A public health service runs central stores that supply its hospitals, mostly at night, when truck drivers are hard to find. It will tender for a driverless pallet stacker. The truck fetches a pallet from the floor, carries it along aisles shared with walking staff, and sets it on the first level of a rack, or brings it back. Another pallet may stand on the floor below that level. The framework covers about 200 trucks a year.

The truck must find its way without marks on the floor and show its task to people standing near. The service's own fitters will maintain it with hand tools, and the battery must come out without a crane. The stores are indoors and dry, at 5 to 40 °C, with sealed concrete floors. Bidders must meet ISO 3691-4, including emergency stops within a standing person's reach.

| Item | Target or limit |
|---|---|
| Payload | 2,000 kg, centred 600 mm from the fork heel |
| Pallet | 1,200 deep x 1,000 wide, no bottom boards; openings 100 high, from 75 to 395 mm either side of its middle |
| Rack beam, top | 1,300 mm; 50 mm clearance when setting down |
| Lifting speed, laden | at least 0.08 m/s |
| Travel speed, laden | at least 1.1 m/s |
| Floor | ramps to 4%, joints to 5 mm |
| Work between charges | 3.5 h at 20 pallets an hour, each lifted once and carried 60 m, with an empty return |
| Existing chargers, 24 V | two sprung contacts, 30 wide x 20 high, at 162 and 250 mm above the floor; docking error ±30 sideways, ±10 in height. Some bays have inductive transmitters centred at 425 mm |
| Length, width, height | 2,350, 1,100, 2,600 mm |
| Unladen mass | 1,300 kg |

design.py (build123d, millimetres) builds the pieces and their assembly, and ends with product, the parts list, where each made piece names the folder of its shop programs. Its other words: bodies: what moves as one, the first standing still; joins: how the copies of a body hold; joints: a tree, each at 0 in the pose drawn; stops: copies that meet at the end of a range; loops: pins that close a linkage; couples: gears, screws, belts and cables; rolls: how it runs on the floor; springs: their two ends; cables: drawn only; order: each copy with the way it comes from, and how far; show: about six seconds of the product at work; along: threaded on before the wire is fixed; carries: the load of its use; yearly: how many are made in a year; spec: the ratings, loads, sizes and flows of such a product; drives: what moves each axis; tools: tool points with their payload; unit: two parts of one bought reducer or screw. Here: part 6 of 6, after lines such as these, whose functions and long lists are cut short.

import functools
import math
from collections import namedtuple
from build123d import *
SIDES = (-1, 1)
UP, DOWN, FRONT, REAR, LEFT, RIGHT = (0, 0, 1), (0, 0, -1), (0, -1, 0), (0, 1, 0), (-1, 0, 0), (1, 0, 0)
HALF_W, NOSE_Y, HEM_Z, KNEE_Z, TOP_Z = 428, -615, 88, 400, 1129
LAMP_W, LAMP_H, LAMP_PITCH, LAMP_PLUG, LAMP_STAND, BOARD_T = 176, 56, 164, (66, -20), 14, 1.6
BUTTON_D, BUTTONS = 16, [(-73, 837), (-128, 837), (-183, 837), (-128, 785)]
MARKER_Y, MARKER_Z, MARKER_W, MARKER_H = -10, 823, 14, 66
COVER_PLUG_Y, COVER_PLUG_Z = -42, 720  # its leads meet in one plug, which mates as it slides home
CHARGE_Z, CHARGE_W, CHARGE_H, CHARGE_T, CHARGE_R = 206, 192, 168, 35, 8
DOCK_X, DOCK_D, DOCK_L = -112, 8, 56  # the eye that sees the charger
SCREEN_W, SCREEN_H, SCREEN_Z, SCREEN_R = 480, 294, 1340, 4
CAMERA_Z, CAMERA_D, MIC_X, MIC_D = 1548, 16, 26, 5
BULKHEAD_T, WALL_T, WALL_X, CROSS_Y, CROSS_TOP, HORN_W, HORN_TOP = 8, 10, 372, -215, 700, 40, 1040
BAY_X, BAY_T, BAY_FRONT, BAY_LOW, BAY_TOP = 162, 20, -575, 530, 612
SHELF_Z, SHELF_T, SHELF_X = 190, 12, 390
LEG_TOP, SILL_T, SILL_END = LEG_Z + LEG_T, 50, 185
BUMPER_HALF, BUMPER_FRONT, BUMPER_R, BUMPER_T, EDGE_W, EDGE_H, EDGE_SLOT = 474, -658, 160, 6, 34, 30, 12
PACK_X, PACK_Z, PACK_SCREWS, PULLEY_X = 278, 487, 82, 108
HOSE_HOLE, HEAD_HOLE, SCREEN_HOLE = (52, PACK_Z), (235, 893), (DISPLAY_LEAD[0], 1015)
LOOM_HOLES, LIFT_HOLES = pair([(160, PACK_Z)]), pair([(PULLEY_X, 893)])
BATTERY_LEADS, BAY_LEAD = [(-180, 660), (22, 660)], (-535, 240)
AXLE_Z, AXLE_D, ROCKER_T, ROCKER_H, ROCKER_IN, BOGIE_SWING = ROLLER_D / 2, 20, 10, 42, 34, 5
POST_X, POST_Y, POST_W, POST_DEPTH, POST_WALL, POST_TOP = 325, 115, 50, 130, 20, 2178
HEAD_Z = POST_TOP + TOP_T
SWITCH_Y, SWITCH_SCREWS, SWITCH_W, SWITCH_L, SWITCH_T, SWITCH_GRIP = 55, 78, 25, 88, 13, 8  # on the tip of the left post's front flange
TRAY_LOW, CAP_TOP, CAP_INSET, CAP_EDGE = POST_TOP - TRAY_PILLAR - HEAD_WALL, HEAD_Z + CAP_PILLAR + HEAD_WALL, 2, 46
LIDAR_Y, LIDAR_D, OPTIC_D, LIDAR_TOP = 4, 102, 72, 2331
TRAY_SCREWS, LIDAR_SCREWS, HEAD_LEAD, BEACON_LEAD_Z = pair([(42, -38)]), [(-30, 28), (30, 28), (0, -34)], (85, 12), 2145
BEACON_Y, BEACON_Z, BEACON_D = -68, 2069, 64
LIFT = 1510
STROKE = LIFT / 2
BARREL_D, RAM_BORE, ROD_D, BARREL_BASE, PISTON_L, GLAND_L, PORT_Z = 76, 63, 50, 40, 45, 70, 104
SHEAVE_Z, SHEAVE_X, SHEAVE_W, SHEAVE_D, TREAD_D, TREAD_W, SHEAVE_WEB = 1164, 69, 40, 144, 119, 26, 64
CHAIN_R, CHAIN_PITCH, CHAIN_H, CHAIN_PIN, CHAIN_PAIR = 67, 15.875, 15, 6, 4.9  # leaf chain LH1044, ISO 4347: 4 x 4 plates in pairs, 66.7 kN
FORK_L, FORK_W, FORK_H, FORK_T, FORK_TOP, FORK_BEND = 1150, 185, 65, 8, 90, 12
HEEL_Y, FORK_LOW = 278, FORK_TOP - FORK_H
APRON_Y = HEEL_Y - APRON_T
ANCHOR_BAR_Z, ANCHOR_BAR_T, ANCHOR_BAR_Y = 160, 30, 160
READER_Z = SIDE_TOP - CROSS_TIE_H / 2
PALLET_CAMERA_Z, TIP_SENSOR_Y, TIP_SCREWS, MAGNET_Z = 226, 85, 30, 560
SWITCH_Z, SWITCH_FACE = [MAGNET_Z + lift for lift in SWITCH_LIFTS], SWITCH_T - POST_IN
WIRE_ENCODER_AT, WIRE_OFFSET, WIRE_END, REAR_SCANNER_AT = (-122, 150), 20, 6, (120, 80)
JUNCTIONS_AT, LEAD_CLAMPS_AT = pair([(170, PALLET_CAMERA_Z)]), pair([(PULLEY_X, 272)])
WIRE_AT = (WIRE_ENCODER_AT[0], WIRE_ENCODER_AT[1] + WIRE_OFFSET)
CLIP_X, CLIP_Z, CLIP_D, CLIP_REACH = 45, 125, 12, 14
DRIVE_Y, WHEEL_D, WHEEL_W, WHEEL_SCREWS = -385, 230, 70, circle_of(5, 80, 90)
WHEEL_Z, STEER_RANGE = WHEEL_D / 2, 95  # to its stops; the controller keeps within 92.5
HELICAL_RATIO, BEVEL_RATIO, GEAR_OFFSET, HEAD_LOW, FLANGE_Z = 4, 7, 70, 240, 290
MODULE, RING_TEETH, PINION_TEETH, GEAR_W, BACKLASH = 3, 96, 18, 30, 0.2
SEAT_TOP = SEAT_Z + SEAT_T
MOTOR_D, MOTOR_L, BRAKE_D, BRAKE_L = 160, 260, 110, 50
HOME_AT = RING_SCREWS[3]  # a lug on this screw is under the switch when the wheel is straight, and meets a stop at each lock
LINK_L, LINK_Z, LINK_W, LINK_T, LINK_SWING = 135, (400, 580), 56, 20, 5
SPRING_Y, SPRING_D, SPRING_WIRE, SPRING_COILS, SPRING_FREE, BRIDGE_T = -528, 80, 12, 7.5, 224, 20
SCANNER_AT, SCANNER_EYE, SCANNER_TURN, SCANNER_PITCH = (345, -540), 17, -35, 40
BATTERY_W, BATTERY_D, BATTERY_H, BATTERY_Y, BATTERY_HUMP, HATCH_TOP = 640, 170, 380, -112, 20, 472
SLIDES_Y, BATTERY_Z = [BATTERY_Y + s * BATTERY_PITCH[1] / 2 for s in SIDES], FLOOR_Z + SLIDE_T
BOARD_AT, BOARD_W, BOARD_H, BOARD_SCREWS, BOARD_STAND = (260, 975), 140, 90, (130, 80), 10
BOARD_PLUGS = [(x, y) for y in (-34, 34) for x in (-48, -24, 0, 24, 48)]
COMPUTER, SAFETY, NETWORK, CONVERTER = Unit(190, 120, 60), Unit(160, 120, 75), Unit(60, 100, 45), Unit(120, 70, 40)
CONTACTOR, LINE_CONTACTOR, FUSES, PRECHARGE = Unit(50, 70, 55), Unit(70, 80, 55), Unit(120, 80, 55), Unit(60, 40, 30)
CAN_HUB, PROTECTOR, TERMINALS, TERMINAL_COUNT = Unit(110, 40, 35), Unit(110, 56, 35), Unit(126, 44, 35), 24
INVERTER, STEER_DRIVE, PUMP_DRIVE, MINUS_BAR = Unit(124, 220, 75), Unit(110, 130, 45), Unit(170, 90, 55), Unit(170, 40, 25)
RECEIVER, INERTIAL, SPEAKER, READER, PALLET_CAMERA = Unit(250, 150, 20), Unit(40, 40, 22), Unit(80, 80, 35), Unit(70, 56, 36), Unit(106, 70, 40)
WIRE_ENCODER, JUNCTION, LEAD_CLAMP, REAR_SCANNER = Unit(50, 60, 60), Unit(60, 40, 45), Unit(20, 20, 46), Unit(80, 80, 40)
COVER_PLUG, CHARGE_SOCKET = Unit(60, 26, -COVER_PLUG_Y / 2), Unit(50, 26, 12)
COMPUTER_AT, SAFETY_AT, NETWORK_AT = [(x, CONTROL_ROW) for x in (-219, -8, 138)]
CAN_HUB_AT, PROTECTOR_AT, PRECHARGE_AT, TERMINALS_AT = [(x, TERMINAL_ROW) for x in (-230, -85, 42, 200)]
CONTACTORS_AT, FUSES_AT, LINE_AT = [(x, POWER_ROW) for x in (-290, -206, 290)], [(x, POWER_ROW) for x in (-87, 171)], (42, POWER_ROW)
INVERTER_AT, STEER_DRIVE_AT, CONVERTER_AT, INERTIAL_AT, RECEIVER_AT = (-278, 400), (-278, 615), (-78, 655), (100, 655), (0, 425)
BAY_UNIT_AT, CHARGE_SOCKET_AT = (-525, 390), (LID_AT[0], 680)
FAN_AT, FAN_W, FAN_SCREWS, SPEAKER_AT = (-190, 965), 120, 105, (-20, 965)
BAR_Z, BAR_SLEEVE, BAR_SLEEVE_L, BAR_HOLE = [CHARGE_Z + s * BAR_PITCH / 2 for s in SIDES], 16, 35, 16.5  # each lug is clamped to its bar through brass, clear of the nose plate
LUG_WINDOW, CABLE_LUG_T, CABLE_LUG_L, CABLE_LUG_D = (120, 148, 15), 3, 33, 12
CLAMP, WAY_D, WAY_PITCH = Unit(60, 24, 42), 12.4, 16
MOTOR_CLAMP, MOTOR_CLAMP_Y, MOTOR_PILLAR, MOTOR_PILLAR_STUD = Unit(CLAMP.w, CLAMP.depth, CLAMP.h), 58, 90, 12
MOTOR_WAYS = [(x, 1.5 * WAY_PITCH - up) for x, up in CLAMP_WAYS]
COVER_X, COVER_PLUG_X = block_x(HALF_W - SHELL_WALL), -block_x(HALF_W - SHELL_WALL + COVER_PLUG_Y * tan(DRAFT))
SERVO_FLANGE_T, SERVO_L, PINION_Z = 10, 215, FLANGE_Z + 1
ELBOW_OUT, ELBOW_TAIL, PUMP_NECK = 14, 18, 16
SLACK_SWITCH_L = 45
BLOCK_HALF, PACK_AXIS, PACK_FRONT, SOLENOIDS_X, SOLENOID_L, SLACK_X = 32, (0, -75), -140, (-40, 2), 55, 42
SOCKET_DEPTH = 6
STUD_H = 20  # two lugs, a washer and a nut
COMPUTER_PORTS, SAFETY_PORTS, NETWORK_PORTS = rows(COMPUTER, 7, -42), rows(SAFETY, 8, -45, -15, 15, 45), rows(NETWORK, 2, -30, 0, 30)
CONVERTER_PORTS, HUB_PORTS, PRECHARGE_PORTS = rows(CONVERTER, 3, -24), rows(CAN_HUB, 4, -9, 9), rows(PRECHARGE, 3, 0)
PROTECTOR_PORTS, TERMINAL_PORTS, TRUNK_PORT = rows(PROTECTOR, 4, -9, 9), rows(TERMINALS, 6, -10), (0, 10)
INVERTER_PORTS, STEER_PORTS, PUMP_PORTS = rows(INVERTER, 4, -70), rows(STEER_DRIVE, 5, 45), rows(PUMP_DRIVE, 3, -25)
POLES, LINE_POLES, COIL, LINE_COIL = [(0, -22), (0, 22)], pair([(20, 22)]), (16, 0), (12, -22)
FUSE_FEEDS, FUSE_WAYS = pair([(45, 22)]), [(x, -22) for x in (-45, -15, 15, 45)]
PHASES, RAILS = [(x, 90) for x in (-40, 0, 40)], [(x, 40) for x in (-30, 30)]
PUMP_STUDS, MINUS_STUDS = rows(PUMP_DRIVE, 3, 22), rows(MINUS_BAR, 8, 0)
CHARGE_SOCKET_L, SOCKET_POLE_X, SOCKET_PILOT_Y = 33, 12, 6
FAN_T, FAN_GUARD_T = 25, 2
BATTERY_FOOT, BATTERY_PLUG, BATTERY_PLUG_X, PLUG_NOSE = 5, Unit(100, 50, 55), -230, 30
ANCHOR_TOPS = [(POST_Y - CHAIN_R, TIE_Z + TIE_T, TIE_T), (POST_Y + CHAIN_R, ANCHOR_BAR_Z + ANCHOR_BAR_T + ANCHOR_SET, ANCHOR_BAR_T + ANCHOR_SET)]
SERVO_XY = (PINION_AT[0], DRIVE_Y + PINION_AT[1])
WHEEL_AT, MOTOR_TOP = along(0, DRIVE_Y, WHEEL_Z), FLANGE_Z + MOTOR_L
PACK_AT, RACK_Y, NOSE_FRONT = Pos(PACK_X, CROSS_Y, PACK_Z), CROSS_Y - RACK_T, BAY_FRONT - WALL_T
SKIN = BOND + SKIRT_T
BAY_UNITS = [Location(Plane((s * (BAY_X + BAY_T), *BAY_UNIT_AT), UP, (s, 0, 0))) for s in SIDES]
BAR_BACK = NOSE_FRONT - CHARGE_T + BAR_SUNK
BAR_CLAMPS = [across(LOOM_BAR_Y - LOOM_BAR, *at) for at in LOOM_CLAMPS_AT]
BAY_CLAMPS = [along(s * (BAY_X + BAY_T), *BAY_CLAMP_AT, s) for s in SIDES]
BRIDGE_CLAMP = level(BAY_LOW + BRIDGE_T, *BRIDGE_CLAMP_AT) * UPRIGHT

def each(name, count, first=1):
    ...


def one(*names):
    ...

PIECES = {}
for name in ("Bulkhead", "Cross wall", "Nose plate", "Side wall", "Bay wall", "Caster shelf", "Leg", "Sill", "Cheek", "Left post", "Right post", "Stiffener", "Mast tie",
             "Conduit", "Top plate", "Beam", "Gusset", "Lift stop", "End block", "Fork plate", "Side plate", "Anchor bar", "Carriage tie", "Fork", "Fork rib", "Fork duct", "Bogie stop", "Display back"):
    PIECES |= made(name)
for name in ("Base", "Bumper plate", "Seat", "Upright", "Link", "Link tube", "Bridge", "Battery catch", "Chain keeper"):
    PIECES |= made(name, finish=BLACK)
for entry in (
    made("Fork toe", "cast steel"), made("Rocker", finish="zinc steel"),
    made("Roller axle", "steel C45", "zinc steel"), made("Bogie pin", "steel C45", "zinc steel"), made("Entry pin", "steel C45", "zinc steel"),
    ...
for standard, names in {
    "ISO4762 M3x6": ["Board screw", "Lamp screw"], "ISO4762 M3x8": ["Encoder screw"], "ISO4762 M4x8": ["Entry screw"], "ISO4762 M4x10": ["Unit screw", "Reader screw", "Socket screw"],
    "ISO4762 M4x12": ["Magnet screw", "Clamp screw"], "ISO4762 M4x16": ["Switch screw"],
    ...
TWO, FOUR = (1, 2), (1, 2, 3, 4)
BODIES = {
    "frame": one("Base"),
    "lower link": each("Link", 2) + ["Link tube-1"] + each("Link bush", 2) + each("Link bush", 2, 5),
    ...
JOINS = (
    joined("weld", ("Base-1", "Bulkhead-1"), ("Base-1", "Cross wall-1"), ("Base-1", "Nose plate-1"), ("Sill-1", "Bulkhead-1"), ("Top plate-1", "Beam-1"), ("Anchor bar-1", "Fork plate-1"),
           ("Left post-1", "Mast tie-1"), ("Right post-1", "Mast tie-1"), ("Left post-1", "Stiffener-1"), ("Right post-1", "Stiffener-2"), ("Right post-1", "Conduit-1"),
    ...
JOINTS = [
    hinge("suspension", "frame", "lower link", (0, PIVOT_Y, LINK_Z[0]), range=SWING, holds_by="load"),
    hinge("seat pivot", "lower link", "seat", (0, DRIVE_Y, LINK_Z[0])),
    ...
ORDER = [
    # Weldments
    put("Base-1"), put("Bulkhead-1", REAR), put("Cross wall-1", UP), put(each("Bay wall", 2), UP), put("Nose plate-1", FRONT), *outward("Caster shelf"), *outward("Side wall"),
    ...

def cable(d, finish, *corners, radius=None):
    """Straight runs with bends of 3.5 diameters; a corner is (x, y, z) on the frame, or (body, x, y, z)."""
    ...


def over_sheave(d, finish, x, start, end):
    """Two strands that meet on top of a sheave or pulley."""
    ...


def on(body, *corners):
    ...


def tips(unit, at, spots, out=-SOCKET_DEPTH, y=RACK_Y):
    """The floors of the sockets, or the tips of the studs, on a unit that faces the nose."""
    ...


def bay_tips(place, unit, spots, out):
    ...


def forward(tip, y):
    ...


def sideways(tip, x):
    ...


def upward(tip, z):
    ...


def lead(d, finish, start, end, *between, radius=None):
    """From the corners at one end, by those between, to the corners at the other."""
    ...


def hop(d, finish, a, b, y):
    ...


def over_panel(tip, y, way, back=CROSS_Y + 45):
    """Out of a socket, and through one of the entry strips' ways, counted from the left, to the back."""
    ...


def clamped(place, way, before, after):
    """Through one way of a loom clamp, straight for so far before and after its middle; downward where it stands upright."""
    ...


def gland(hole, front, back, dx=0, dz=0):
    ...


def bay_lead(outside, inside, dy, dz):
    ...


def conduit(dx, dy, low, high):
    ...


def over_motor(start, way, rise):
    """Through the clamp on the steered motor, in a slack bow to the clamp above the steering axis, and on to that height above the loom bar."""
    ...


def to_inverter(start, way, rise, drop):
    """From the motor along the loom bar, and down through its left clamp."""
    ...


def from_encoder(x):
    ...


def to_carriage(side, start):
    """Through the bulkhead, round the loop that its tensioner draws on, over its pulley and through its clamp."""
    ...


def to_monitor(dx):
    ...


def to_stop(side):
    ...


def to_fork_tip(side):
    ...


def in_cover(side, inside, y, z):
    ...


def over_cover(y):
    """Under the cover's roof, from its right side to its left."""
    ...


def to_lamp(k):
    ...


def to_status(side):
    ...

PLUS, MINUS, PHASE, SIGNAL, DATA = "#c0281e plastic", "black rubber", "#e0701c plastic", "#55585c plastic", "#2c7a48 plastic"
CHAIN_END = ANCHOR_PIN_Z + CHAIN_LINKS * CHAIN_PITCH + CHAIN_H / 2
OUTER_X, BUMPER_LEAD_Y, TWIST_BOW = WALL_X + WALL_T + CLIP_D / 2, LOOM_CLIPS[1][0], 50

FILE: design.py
PC, SAFE, NET, PRE = tips(COMPUTER, COMPUTER_AT, COMPUTER_PORTS), tips(SAFETY, SAFETY_AT, SAFETY_PORTS), tips(NETWORK, NETWORK_AT, NETWORK_PORTS), tips(PRECHARGE, PRECHARGE_AT, PRECHARGE_PORTS)
CAN, RAIL, (*TRIM, TRUNK) = tips(CAN_HUB, CAN_HUB_AT, HUB_PORTS), tips(PROTECTOR, PROTECTOR_AT, PROTECTOR_PORTS), tips(TERMINALS, TERMINALS_AT, [*TERMINAL_PORTS, TRUNK_PORT])
IO = [(BOARD_AT[0] + x, RACK_Y - BOARD_STAND - BOARD_T - 6, BOARD_AT[1] + y) for x, y in BOARD_PLUGS]
LINE, (K1, K2, K3) = tips(LINE_CONTACTOR, LINE_AT, LINE_POLES, STUD_H), [tips(CONTACTOR, at, POLES, STUD_H) for at in CONTACTORS_AT]
COILS = tips(LINE_CONTACTOR, LINE_AT, [LINE_COIL]) + [tips(CONTACTOR, at, [COIL])[0] for at in CONTACTORS_AT]
(BATTERY_FEED, DRIVE_FEED), (BATTERY_WAY, DRIVE_WAY) = [[tips(FUSES, at, spots, STUD_H) for at in FUSES_AT] for spots in (FUSE_FEEDS, FUSE_WAYS)]
TRACTION_PORT, STEER_PORT, DC_PORT, (GYRO_PORT,) = [tips(*unit, y=CROSS_Y) for unit in (
    (INVERTER, INVERTER_AT, INVERTER_PORTS), (STEER_DRIVE, STEER_DRIVE_AT, STEER_PORTS), (CONVERTER, CONVERTER_AT, CONVERTER_PORTS), (INERTIAL, INERTIAL_AT, [(0, 0)]))]
(B_MINUS, B_PLUS), UVW = [tips(INVERTER, INVERTER_AT, spots, STUD_H, CROSS_Y) for spots in (RAILS, PHASES)]
RETURN = bay_tips(BAY_UNITS[0], MINUS_BAR, MINUS_STUDS, STUD_H)
PUMP_STUD, PUMP_PORT = bay_tips(BAY_UNITS[1], PUMP_DRIVE, PUMP_STUDS, STUD_H), bay_tips(BAY_UNITS[1], PUMP_DRIVE, PUMP_PORTS, -SOCKET_DEPTH)
PUMP_MINUS, PUMP_PLUS = [(PACK_X + x, CROSS_Y + PACK_AXIS[1] - 70, PACK_Z + BLOCK_HALF + 205) for x in (-30, 30)]
LOWERING, HOLDING, SLACK = [(PACK_X + x, CROSS_Y + PACK_FRONT - length, PACK_Z) for x, length in (*[(x, SOLENOID_L) for x in SOLENOIDS_X], (SLACK_X, SLACK_SWITCH_L))]
PLUG_MINUS, PLUG_PLUS = [(BATTERY_PLUG_X + s * 15, BATTERY_Y, BATTERY_Z + BATTERY_H + BATTERY_PLUG.depth) for s in SIDES]
BATTERY_CAN, BATTERY_ON = [(x, BATTERY_Y + 35, BATTERY_Z + BATTERY_H + BATTERY_HUMP) for x in (-80, -30)]
LOWER_LUG, UPPER_LUG = [(-CABLE_LUG_L, BAR_BACK + BAR_SLEEVE_L + CABLE_LUG_D / 2, z) for z in BAR_Z]
RECEIVER_MINUS, RECEIVER_PLUS = [(-RECEIVER.w / 2, NOSE_FRONT - RECEIVER.depth / 2, z) for z in (RETURN[3][2], RECEIVER_AT[1] + 45)]
SOCKET_MINUS, SOCKET_PLUS = [(WALL_X + WALL_T - CHARGE_SOCKET_L, CHARGE_SOCKET_AT[0] + s * SOCKET_POLE_X, CHARGE_SOCKET_AT[1]) for s in SIDES]
SOCKET_PILOT = (SOCKET_PLUS[0], CHARGE_SOCKET_AT[0], CHARGE_SOCKET_AT[1] + SOCKET_PILOT_Y)
SERVO_TOP = [(SERVO_XY[0] + s * 10, SERVO_XY[1], SEAT_TOP + SERVO_L) for s in SIDES]
MOTOR_LEADS = [(x, DRIVE_Y + MOTOR_CLAMP_Y + y, MOTOR_TOP + (16 if y > 0 else BRAKE_L)) for x, y in MOTOR_WAYS]
HEIGHT_CAN, HEIGHT_SSI = [(WIRE_ENCODER_AT[0] + s * 12, WIRE_ENCODER_AT[1] - 15, LEG_TOP + WIRE_ENCODER.depth) for s in SIDES]
SWITCH_TAIL = [(SWITCH_FACE - SWITCH_T / 2, SWITCH_Y - 8, z + s * SWITCH_L / 2) for s, z in zip(SIDES, SWITCH_Z)]
COVER_PIN = [(COVER_PLUG_X + dx, COVER_PLUG_Y, COVER_PLUG_Z + dz) for dx in (-4, 5) for dz in (-18, -9, 0, 9, 18)]
BUTTON_TAIL = [in_cover(-1, 20, y, z - BUTTON_D / 2) for y, z in BUTTONS]
CARRIAGE_TOP = [(JUNCTIONS_AT[0][0] + s * 18, APRON_Y - 10, PALLET_CAMERA_Z + JUNCTION.h / 2) for s in SIDES]
JUNCTION_FACE = [(JUNCTIONS_AT[1][0] + s * 12, APRON_Y - JUNCTION.depth, PALLET_CAMERA_Z) for s in SIDES]

# Supply rails
#   25.6 V battery, 200 Ah, with a 300 A fuse at its pole; the power button switches it on at its management board, and its plug isolates it.
#     It reaches the line contactor and the minus bar by 70 mm2: 290 A rated, 460 A peak. Branches are 35 mm2 (12 across), 25 (10), 16 (8) and 6 (6).
#     Ahead of the line contactor: 125 A fuse and contactor 2 to the charge bars, which closes only while the dock sensor sees the charger;
#       50 A fuse and contactor 1 to the inductive receiver; 63 A fuse to the charging socket; 20 A fuse to the converter; the precharge relay.
#     Behind it: 200 A fuse to the traction inverter (110 A, 250 A peak); 40 A fuse to the steering drive (20 A, 50 A peak);
#       200 A fuse, contactor 3 and the pump controller in series to the pump motor (150 A).
#   24 V control, 15 A: the isolated converter feeds the control fuses by 2.5 mm2. Their ways: CAN hub with its sensors 2 A, a spare, interface board 3 A, computer 3 A,
#     monitor 2 A, safety controller with coils and scanners 5 A, network switch with lidar and cameras 2 A; the 5 A way has 0.75 mm2, the others 0.5 or 0.34.
#     A way limits a short to 1.5 times its setting and then opens, so the converter (10 A of load) and the other ways stay up.
#   5 V, 0.1 A: on the interface board, for its controller.
# Loads and inputs
#   traction motor, brake, encoder: inverter. Their leads are torsion cable (360 degrees a metre), free for 320 between the motor's clamp and the loom bar's.
#   steering servo: steering drive.  pump motor, proportional lowering valve: pump controller.
#   stop buttons, reset button, bumper edge, three scanners, tip sensors, the height encoder's SSI, height switches, slack switch, dock sensor, the charging socket's pilot switch,
#     home switch, the second outputs of both motors' encoders and the contactors' mirror contacts: safety controller. One of its channels drops the line contactor;
#     the other drops contactor 3, the holding valve, the drives' enable and so the brake. Both stay off while a plug is in the charging socket, and until the reset after it.
#   The safety controller switches the scanners' fields by speed, angle and lift; it knows the lift from power-up, and checks it against the height switches.
#     Lift 130 to 400 is the travel height: all three scanners see; 1.3 m/s nose first, 0.3 m/s forks first. Above 400: 0.3 m/s either way.
#     Under 130 the fork plate hides the rear scanner: 0.3 m/s nose first; forks first only into a pallet, 1.3 m at 0.15 m/s with that field muted, tip sensors and alarm on.
#   lamps, beacon, fan, voice alarm, start and pause buttons: interface board.  lidar: network switch.  pallet camera, reader: the carriage's switch.
#   monitor (HDMI, and USB for touch and front camera), and by the CAN hub the drives, battery, inertial unit and height encoder: computer.
#   The cover's 15 poles each have a terminal of their own: reset 2, battery on-off 2, left lamp 2, right lamp 2, status lamps 2, markers 2, start and pause 3.
# Control and sensor leads are multi-core cables, each drawn as one, without its plugs, lugs and ties
CABLES = [
    *[c for s in SIDES for c in over_sheave(CHAIN_H, "blackened steel", s * SHEAVE_X, ANCHOR_TOPS[0][1] + CHAIN_END, ANCHOR_TOPS[1][1] + CHAIN_END)],
    lead(15, MINUS, sideways((PACK_X - ELBOW_TAIL, CROSS_Y + PUMP_NECK + ELBOW_OUT, PACK_Z), HOSE_HOLE[0]), upward((HOSE_HOLE[0], POST_Y, PORT_Z + ELBOW_TAIL), PACK_Z), radius=100),
    cable(1, "steel", (*WIRE_AT, LEG_TOP + WIRE_ENCODER.depth + 8), ("carriage", *WIRE_AT, ANCHOR_BAR_Z - WIRE_END)),
    # Battery, fuses and drives
    lead(16, PLUS, upward(PLUG_PLUS, BATTERY_LEADS[1][1]), [LINE[0]], *gland(BATTERY_LEADS[1], BATTERY_Y, LINE[0][1])),
    lead(16, MINUS, upward(PLUG_MINUS, 520), upward(RETURN[7], 620), *gland(BATTERY_LEADS[0], -185, -450)), cable(16, PLUS, LINE[1], DRIVE_FEED[0]),
    cable(12, PLUS, LINE[0], BATTERY_FEED[1]), cable(12, PLUS, DRIVE_WAY[3], K3[0]), cable(10, PLUS, BATTERY_WAY[0], K2[0]),
    lead(12, PLUS, upward(DRIVE_WAY[1], 735), forward(B_PLUS, -360), (20, -275, 710), (-140, -265, 665), (-255, -345, 555)),
    lead(12, MINUS, forward(B_MINUS, -335), forward(RETURN[2], -510)), lead(6, PLUS, forward(DRIVE_WAY[0], -320), forward(STEER_PORT[4], -275), (-155, -295, 715)),
    lead(6, MINUS, forward(STEER_PORT[1], -335), forward(RETURN[5], -485)), hop(12, PLUS, K3[1], PUMP_PLUS, -405),
    lead(10, PLUS, upward(PUMP_PLUS, 690), sideways(PUMP_STUD[1], 295)), lead(12, MINUS, forward(PUMP_MINUS, -390), upward(PUMP_STUD[2], 540)),
    lead(12, MINUS, forward(RETURN[6], -470), sideways(PUMP_STUD[0], 315), (-225, -495, 540), *clamped(BRIDGE_CLAMP, 3, 40, 45), (245, -575, 570)),
    hop(4, PLUS, BATTERY_FEED[0], PRE[0], -315), hop(4, PLUS, PRE[2], DRIVE_WAY[2], -315), lead(6, PLUS, upward(BATTERY_WAY[2], 755), forward(DC_PORT[2], -270)),
    lead(6, MINUS, forward(DC_PORT[0], -320), forward(RETURN[4], -520), *clamped(BAY_CLAMPS[0], 0, 140, 105)),
    # Charging
    lead(10, PLUS, forward(K2[1], -320), sideways(UPPER_LUG, -45), *clamped(BAY_CLAMPS[0], 4, 105, 90), *bay_lead(-270, -130, -6, 5)),
    lead(10, MINUS, [RETURN[0]], sideways(LOWER_LUG, -50), *bay_lead(RETURN[0][0], -135, 6, 5)), hop(8, PLUS, BATTERY_WAY[1], K1[0], -325),
    lead(8, PLUS, forward(K1[1], -345), sideways(RECEIVER_PLUS, -185)), lead(8, MINUS, sideways(RECEIVER_MINUS, RETURN[3][0]), [RETURN[3]]),
    lead(8, PLUS, upward(BATTERY_WAY[3], 725), sideways(SOCKET_PLUS, 200), (-20, -160, 720)),
    lead(8, MINUS, sideways(SOCKET_MINUS, 160), forward(RETURN[1], -400), (-135, -215, 730), *clamped(BAY_CLAMPS[0], 1, 145, 55)),
    # Drive unit
    lead(10, PHASE, to_inverter([MOTOR_LEADS[0]], 0, 48, 60), upward(UVW[2], 500)), lead(10, PHASE, to_inverter([MOTOR_LEADS[1]], 1, 64, 60), upward(UVW[1], 705)),
    lead(10, PHASE, to_inverter([MOTOR_LEADS[2]], 2, 80, 60), upward(UVW[0], 500)), lead(5, SIGNAL, to_inverter([MOTOR_LEADS[3]], 3, 30, 30), forward(TRACTION_PORT[3], -350)),
    lead(5, SIGNAL, to_inverter(from_encoder(0), 4, 45, 185), forward(TRACTION_PORT[2], -305)),
    lead(5, SIGNAL, over_motor(from_encoder(WAY_PITCH), 5, 40), forward(SAFE[19], -330)),
    lead(9, PHASE, forward(STEER_PORT[3], -415), on("seat", *upward(SERVO_TOP[0], 620)), *clamped(BRIDGE_CLAMP, 5, 30, 30), (25, -490, 595)),
    lead(5, SIGNAL, forward(SAFE[14], -310), on("seat", *upward(SERVO_TOP[1], 595)), (125, -305, 1015), *clamped(BAR_CLAMPS[2], 3, 40, 25)),
    lead(4, SIGNAL, forward(SAFE[9], -320), on("seat", *upward((HOME_AT[0], DRIVE_Y + HOME_AT[1], SEAT_TOP + 28), 720))),
    # 24 V, network and CAN
    hop(6, PLUS, DC_PORT[1], RAIL[1], -285), hop(5, PLUS, RAIL[4], PC[2], -300), hop(5, PLUS, RAIL[6], SAFE[2], -310), hop(5, PLUS, RAIL[7], NET[0], -315),
    hop(5, PLUS, RAIL[3], IO[0], -275), hop(4, PLUS, RAIL[0], CAN[3], -265), hop(5, DATA, PC[6], NET[3], -330), hop(5, DATA, SAFE[15], NET[2], -310),
    hop(5, DATA, PC[5], IO[5], -330), hop(5, DATA, PC[1], CAN[6], -295), lead(5, DATA, forward(CAN[0], -270), forward(TRACTION_PORT[0], -315), (-345, -310, 760)),
    lead(5, DATA, forward(CAN[4], -340), forward(STEER_PORT[0], -290)),
    lead(5, DATA, forward(CAN[1], -295), sideways(PUMP_PORT[2], 265), *clamped(BRIDGE_CLAMP, 4, 50, 20), (40, -490, 615), (185, -495, 600)),
    lead(4, DATA, forward(CAN[2], -330), forward(GYRO_PORT, -305)), lead(5, DATA, over_panel(CAN[5], -300, 1), upward(BATTERY_CAN, 595)),
    lead(5, DATA, over_panel(CAN[7], -290, 3), upward(HEIGHT_CAN, 340), *gland(LOOM_HOLES[0], -30, 25, -4)),
    # Safety circuit
    hop(4, SIGNAL, SAFE[5], COILS[0], -310), hop(4, SIGNAL, SAFE[0], COILS[1], -305), hop(4, SIGNAL, SAFE[1], COILS[2], -330), hop(4, SIGNAL, SAFE[6], COILS[3], -310),
    hop(4, SIGNAL, SAFE[4], PRE[1], -305), hop(4, SIGNAL, SAFE[23], IO[1], -315),
    lead(5, SIGNAL, forward(SAFE[17], -320), forward(TRACTION_PORT[1], -325), (-225, -365, 1010), *clamped(BAR_CLAMPS[0], 3, 35, 105)),
    lead(4, SIGNAL, forward(SAFE[8], -310), forward(STEER_PORT[2], -305)),
    lead(4, SIGNAL, forward(SAFE[13], -300), sideways(PUMP_PORT[1], 275), (80, -330, 970), *clamped(BAR_CLAMPS[2], 0, 30, 45), *clamped(BAY_CLAMPS[1], 3, 30, 45), (255, -490, 420)),
    lead(5, SIGNAL, forward(SAFE[20], -330), forward(HOLDING, -440), *clamped(BAR_CLAMPS[2], 4, 70, 60)),
    lead(4, SIGNAL, forward(SAFE[21], -305), forward(SLACK, -415), *clamped(BAR_CLAMPS[2], 2, 120, 60), (310, -405, 790)),
    lead(5, SIGNAL, forward(LOWERING, -435), sideways(PUMP_PORT[0], 250), (250, -490, 465)),
    lead(6, DATA, forward(SAFE[16], -320), upward((-SCANNER_AT[0], SCANNER_AT[1], SHELF_Z), 355), (-155, -330, 845), *clamped(BAY_CLAMPS[0], 3, 105, 65)),
    lead(6, DATA, forward(SAFE[22], -335), upward((*SCANNER_AT, SHELF_Z), 335), *clamped(BAR_CLAMPS[2], 1, 35, 45), *clamped(BAY_CLAMPS[1], 5, 135, 40), (260, -475, 445)),
    lead(6, DATA, over_panel(SAFE[31], -315, 16, -150), upward((REAR_SCANNER_AT[0], REAR_SCANNER_AT[1] - 35, LEG_TOP + REAR_SCANNER.depth), 280), *gland(LOOM_HOLES[1], -40, 25)),
    lead(4, SIGNAL, forward(SAFE[10], -310), forward((DOCK_X, NOSE_Y - SKIN + DOCK_L, CHARGE_Z), -545), (-90, -370, 870), *clamped(BAY_CLAMPS[0], 2, 145, 95), *bay_lead(-230, -155, 0, -8)),
    cable(5, SIGNAL, *over_panel(SAFE[24], -310, 8), *to_stop(-1)), cable(5, SIGNAL, *over_panel(SAFE[29], -310, 13, -150), *to_stop(1)),
    lead(4, SIGNAL, over_panel(SAFE[25], -310, 9, -150), sideways((EDGE_SLOT - BUMPER_HALF - 1, BUMPER_LEAD_Y, 42), -455),
         (-OUTER_X, BUMPER_LEAD_Y, 750), (-OUTER_X, BUMPER_LEAD_Y, 75), (-420, BUMPER_LEAD_Y, 75)),
    lead(5, DATA, over_panel(SAFE[26], -310, 10), upward(HEIGHT_SSI, 340), *gland(LOOM_HOLES[0], -30, 25, 4)),
    lead(4, SIGNAL, over_panel(SAFE[27], -310, 11), upward(SWITCH_TAIL[0], LIFT_HOLES[0][1]), *gland(LIFT_HOLES[0], -25, 29, -8)),
    lead(4, SIGNAL, over_panel(SAFE[28], -310, 12), upward(SWITCH_TAIL[1], 2130), *gland(HEAD_HOLE, -35, 32, -4, 7), *conduit(-4, -4, 900, 2130), (240, 9, 2130), (-240, 20, 2130)),
    lead(4, SIGNAL, over_panel(SAFE[30], -310, 14), sideways(SOCKET_PILOT, 300)),

    # Bulkhead, head and display
    lead(4, SIGNAL, over_panel(IO[6], -255, 20), upward((FAN_AT[0], -FAN_T / 2, FAN_AT[1] + FAN_W / 2), 1040)),
    lead(4, SIGNAL, over_panel(IO[7], -255, 21), forward((SPEAKER_AT[0], -SPEAKER.depth, SPEAKER_AT[1]), -55)),
    lead(4, SIGNAL, over_panel(IO[8], -255, 23), upward((0, BEACON_Y, TRAY_LOW + 14), BEACON_LEAD_Z), *gland(HEAD_HOLE, -35, 44, -8, 1),
         *conduit(-4, 4, 894, 2135), *gland((HEAD_LEAD[0], BEACON_LEAD_Z), 30, BEACON_Y)),
    lead(7, DATA, over_panel(NET[5], -290, 18), sideways((LIDAR_D / 2, HEAD_LEAD[1], HEAD_Z + 32), HEAD_LEAD[0]), *gland(HEAD_HOLE, -40, 40, 0, -6),
         *conduit(3, 0, 887, 2152), (*HEAD_LEAD, 2152)),
    cable(6, PLUS, *over_panel(RAIL[5], -290, 7), *to_monitor(7.5)), cable(7, DATA, *over_panel(PC[4], -305, 4), *to_monitor(0)),
    cable(5, DATA, *over_panel(PC[3], -300, 2), *to_monitor(-7.5)), cable(4, DATA, (0, -128, SCREEN_Z + SCREEN_H / 2 + 13), (0, -128, CAMERA_Z - 13)),
    # Carriage
    to_carriage(-1, over_panel(NET[4], -290, 17)), to_carriage(1, over_panel(SAFE[18], -320, 15)),
    cable(5, DATA, *on("carriage", *upward(CARRIAGE_TOP[0], 265), (-130, 232, 375), (-15, 232, 585), (-15, 232, READER_Z - READER.h / 2))),
    cable(5, DATA, *on("carriage", *upward(CARRIAGE_TOP[1], 305), *reversed(upward((-30, APRON_Y - 3, PALLET_CAMERA_Z + PALLET_CAMERA.h / 2), 305)))),
    cable(5, SIGNAL, *on("carriage", *forward(JUNCTION_FACE[1], 148), (160, 148, 165), (150, 165, 145), *to_fork_tip(1))),
    cable(5, SIGNAL, *on("carriage", *forward(JUNCTION_FACE[0], 148), (120, 148, 160), *[(x, APRON_Y - CLIP_D / 2, CLIP_Z) for x in (90, -90)], *to_fork_tip(-1))),
    # The cover's terminals and their trunk
    lead(10, SIGNAL, over_panel(TRUNK, -290, 22), upward((COVER_PLUG_X + 4, -COVER_PLUG.depth + 5, COVER_PLUG_Z + COVER_PLUG.w / 2), 775), (-80, -185, 900), (-345, -90, 810)),
    lead(4, SIGNAL, over_panel(TRIM[1], -270, 19), upward(BATTERY_ON, 490)), hop(4, SIGNAL, TRIM[0], SAFE[7], -305), hop(4, SIGNAL, TRIM[2], IO[2], -265),
    hop(4, SIGNAL, TRIM[3], IO[3], -265), hop(4, SIGNAL, TRIM[4], IO[4], -285), hop(5, SIGNAL, TRIM[5], IO[9], -270),
    # These leads are clipped to the cover, and come away with it
    lead(4, SIGNAL, forward(COVER_PIN[9], -85), upward(BUTTON_TAIL[0], 815)), lead(4, SIGNAL, forward(COVER_PIN[8], -75), upward(BUTTON_TAIL[1], 815), (-410, -85, 750)),
    lead(4, SIGNAL, forward(COVER_PIN[6], -80), upward(BUTTON_TAIL[2], 820)), lead(4, SIGNAL, forward(COVER_PIN[7], -75), upward(BUTTON_TAIL[3], 770)),
    lead(4, SIGNAL, forward(COVER_PIN[4], -75), [in_cover(-1, inside, MARKER_Y, MARKER_Z) for inside in (-SKIN, 22)], (-390, -80, 775)),
    lead(4, SIGNAL, [in_cover(1, inside, MARKER_Y, MARKER_Z) for inside in (-SKIN, 22)], forward(COVER_PIN[3], -75), (415, -90, 930), *over_cover(-170), (-415, -95, 820)),
    lead(4, SIGNAL, to_status(1), forward(COVER_PIN[2], -105), (365, -575, 410), *over_cover(-175), (-410, -225, 850)),
    lead(4, SIGNAL, to_status(-1), forward(COVER_PIN[0], -75), (-400, -450, 215)),
    lead(4, SIGNAL, to_lamp(0), forward(COVER_PIN[1], -170), (-325, -560, 865), (-385, -520, 835)),
    lead(4, SIGNAL, to_lamp(1), forward(COVER_PIN[5], -145), (-325, -555, 905), (-385, -515, 865)),
]

product = {
    "name": "Driverless pallet stacker, 2 t",
    "yearly": 200,
    "pieces": PIECES,
    "bodies": BODIES,
    "joins": JOINS,
    "joints": JOINTS,
    "loops": [{"between": ["upper link", "seat"], "at": [0, DRIVE_Y, LINK_Z[1]], "axis": list(RIGHT)}],
    # The lowered forks hang in the chains, 2 above the legs, with the ram on its bottom.
    "stops": [{"joint": "lift", "at": LIFT, "between": ["Mast roller-2", "Lift stop-1"]},
              *[{"joint": f"bogie {k}", "at": s * BOGIE_SWING, "between": [f"Rocker-{2 * k}", f"Bogie stop-{2 * k}"]} for k in TWO for s in SIDES],
              *[{"joint": "steering", "at": s * STEER_RANGE, "between": ["Steering lug-1", f"Steering stop-{k}"]} for k, s in zip(TWO, SIDES)],
              {"joint": "suspension", "at": -LINK_SWING, "between": one("Spring guide", "Bridge")}, {"joint": "suspension", "at": LINK_SWING, "between": one("Guide nut", "Bridge")},
              {"joint": "ram", "at": 0, "between": one("Ram rod", "Ram barrel")}, {"joint": "ram", "at": STROKE, "between": one("Ram rod", "Ram barrel")}],
    "springs": [{"copy": "Spring-1", "from": ["frame", [0, SPRING_Y, BAY_LOW]], "to": ["seat", [0, SPRING_Y, SEAT_TOP]]}],
    "couples": [
        {"follows": "steering pinion", "drive": "steering", "ratio": -RING_TEETH / PINION_TEETH, "between": one("Pinion", "Ring gear")},
        {"follows": "bevel stage", "drive": "traction", "ratio": BEVEL_RATIO, "between": one("Bevel shaft", "Wheel shaft"), "unit": True},
        {"follows": "traction motor", "drive": "bevel stage", "ratio": -HELICAL_RATIO, "between": one("Input pinion", "Bevel shaft"), "unit": True},
        {"follows": "ram", "drive": "lift", "ratio": STROKE / LIFT, "cable": True},
    ],
    "drives": [
        # 7 Nm x 28 x 0.95; 2.5 times that for a short time
        {"joint": "traction", "by": one("Traction stator", "Traction rotor"), "rated": 185, "peak": 460, "speed": 643, "brake": True},
        # 1.27 Nm x 35 x 96 / 18 x 0.85
        {"joint": "steering", "by": one("Steering servo", "Servo shaft"), "rated": 200, "peak": 500, "speed": 60, "brake": False},
        {"joint": "lift", "by": one("Ram barrel", "Ram rod"), "rated": 23600, "peak": 25100, "speed": 100, "brake": True},
    ],
    "tools": [{"on": "Fork plate-1", "at": [0, HEEL_Y + 600, FORK_TOP], "payload_kg": 2000}],
    "rolls": {"along": list(FRONT), "driven_by": "traction",
              "wheels": [["traction", "Drive tyre-1"], *[[f"load roller {k}", f"Roller tread-{k}"] for k in FOUR], *[[f"caster wheel {k}", f"Caster wheel-{k}"] for k in TWO]]},
    "carries": [{"on": each("Fork", 2), "newtons": 19620}],
    "cables": CABLES,
    "order": ORDER,
    "show": [{"move": {"traction": -300}, "seconds": 1.2}, {"move": {"lift": LIFT}, "seconds": 2}, {"move": {"traction": 0}, "seconds": 1.2},
             {"move": {"lift": 0, "steering": 90}, "seconds": 1.6}, {"move": {"steering": 0}, "seconds": 0.6}],
    "spec": {"grams": 1000000, "volts": 24, "size": [992, 2108, 2341], "mates": [["Display back-1", "VESA 100"]]},
}
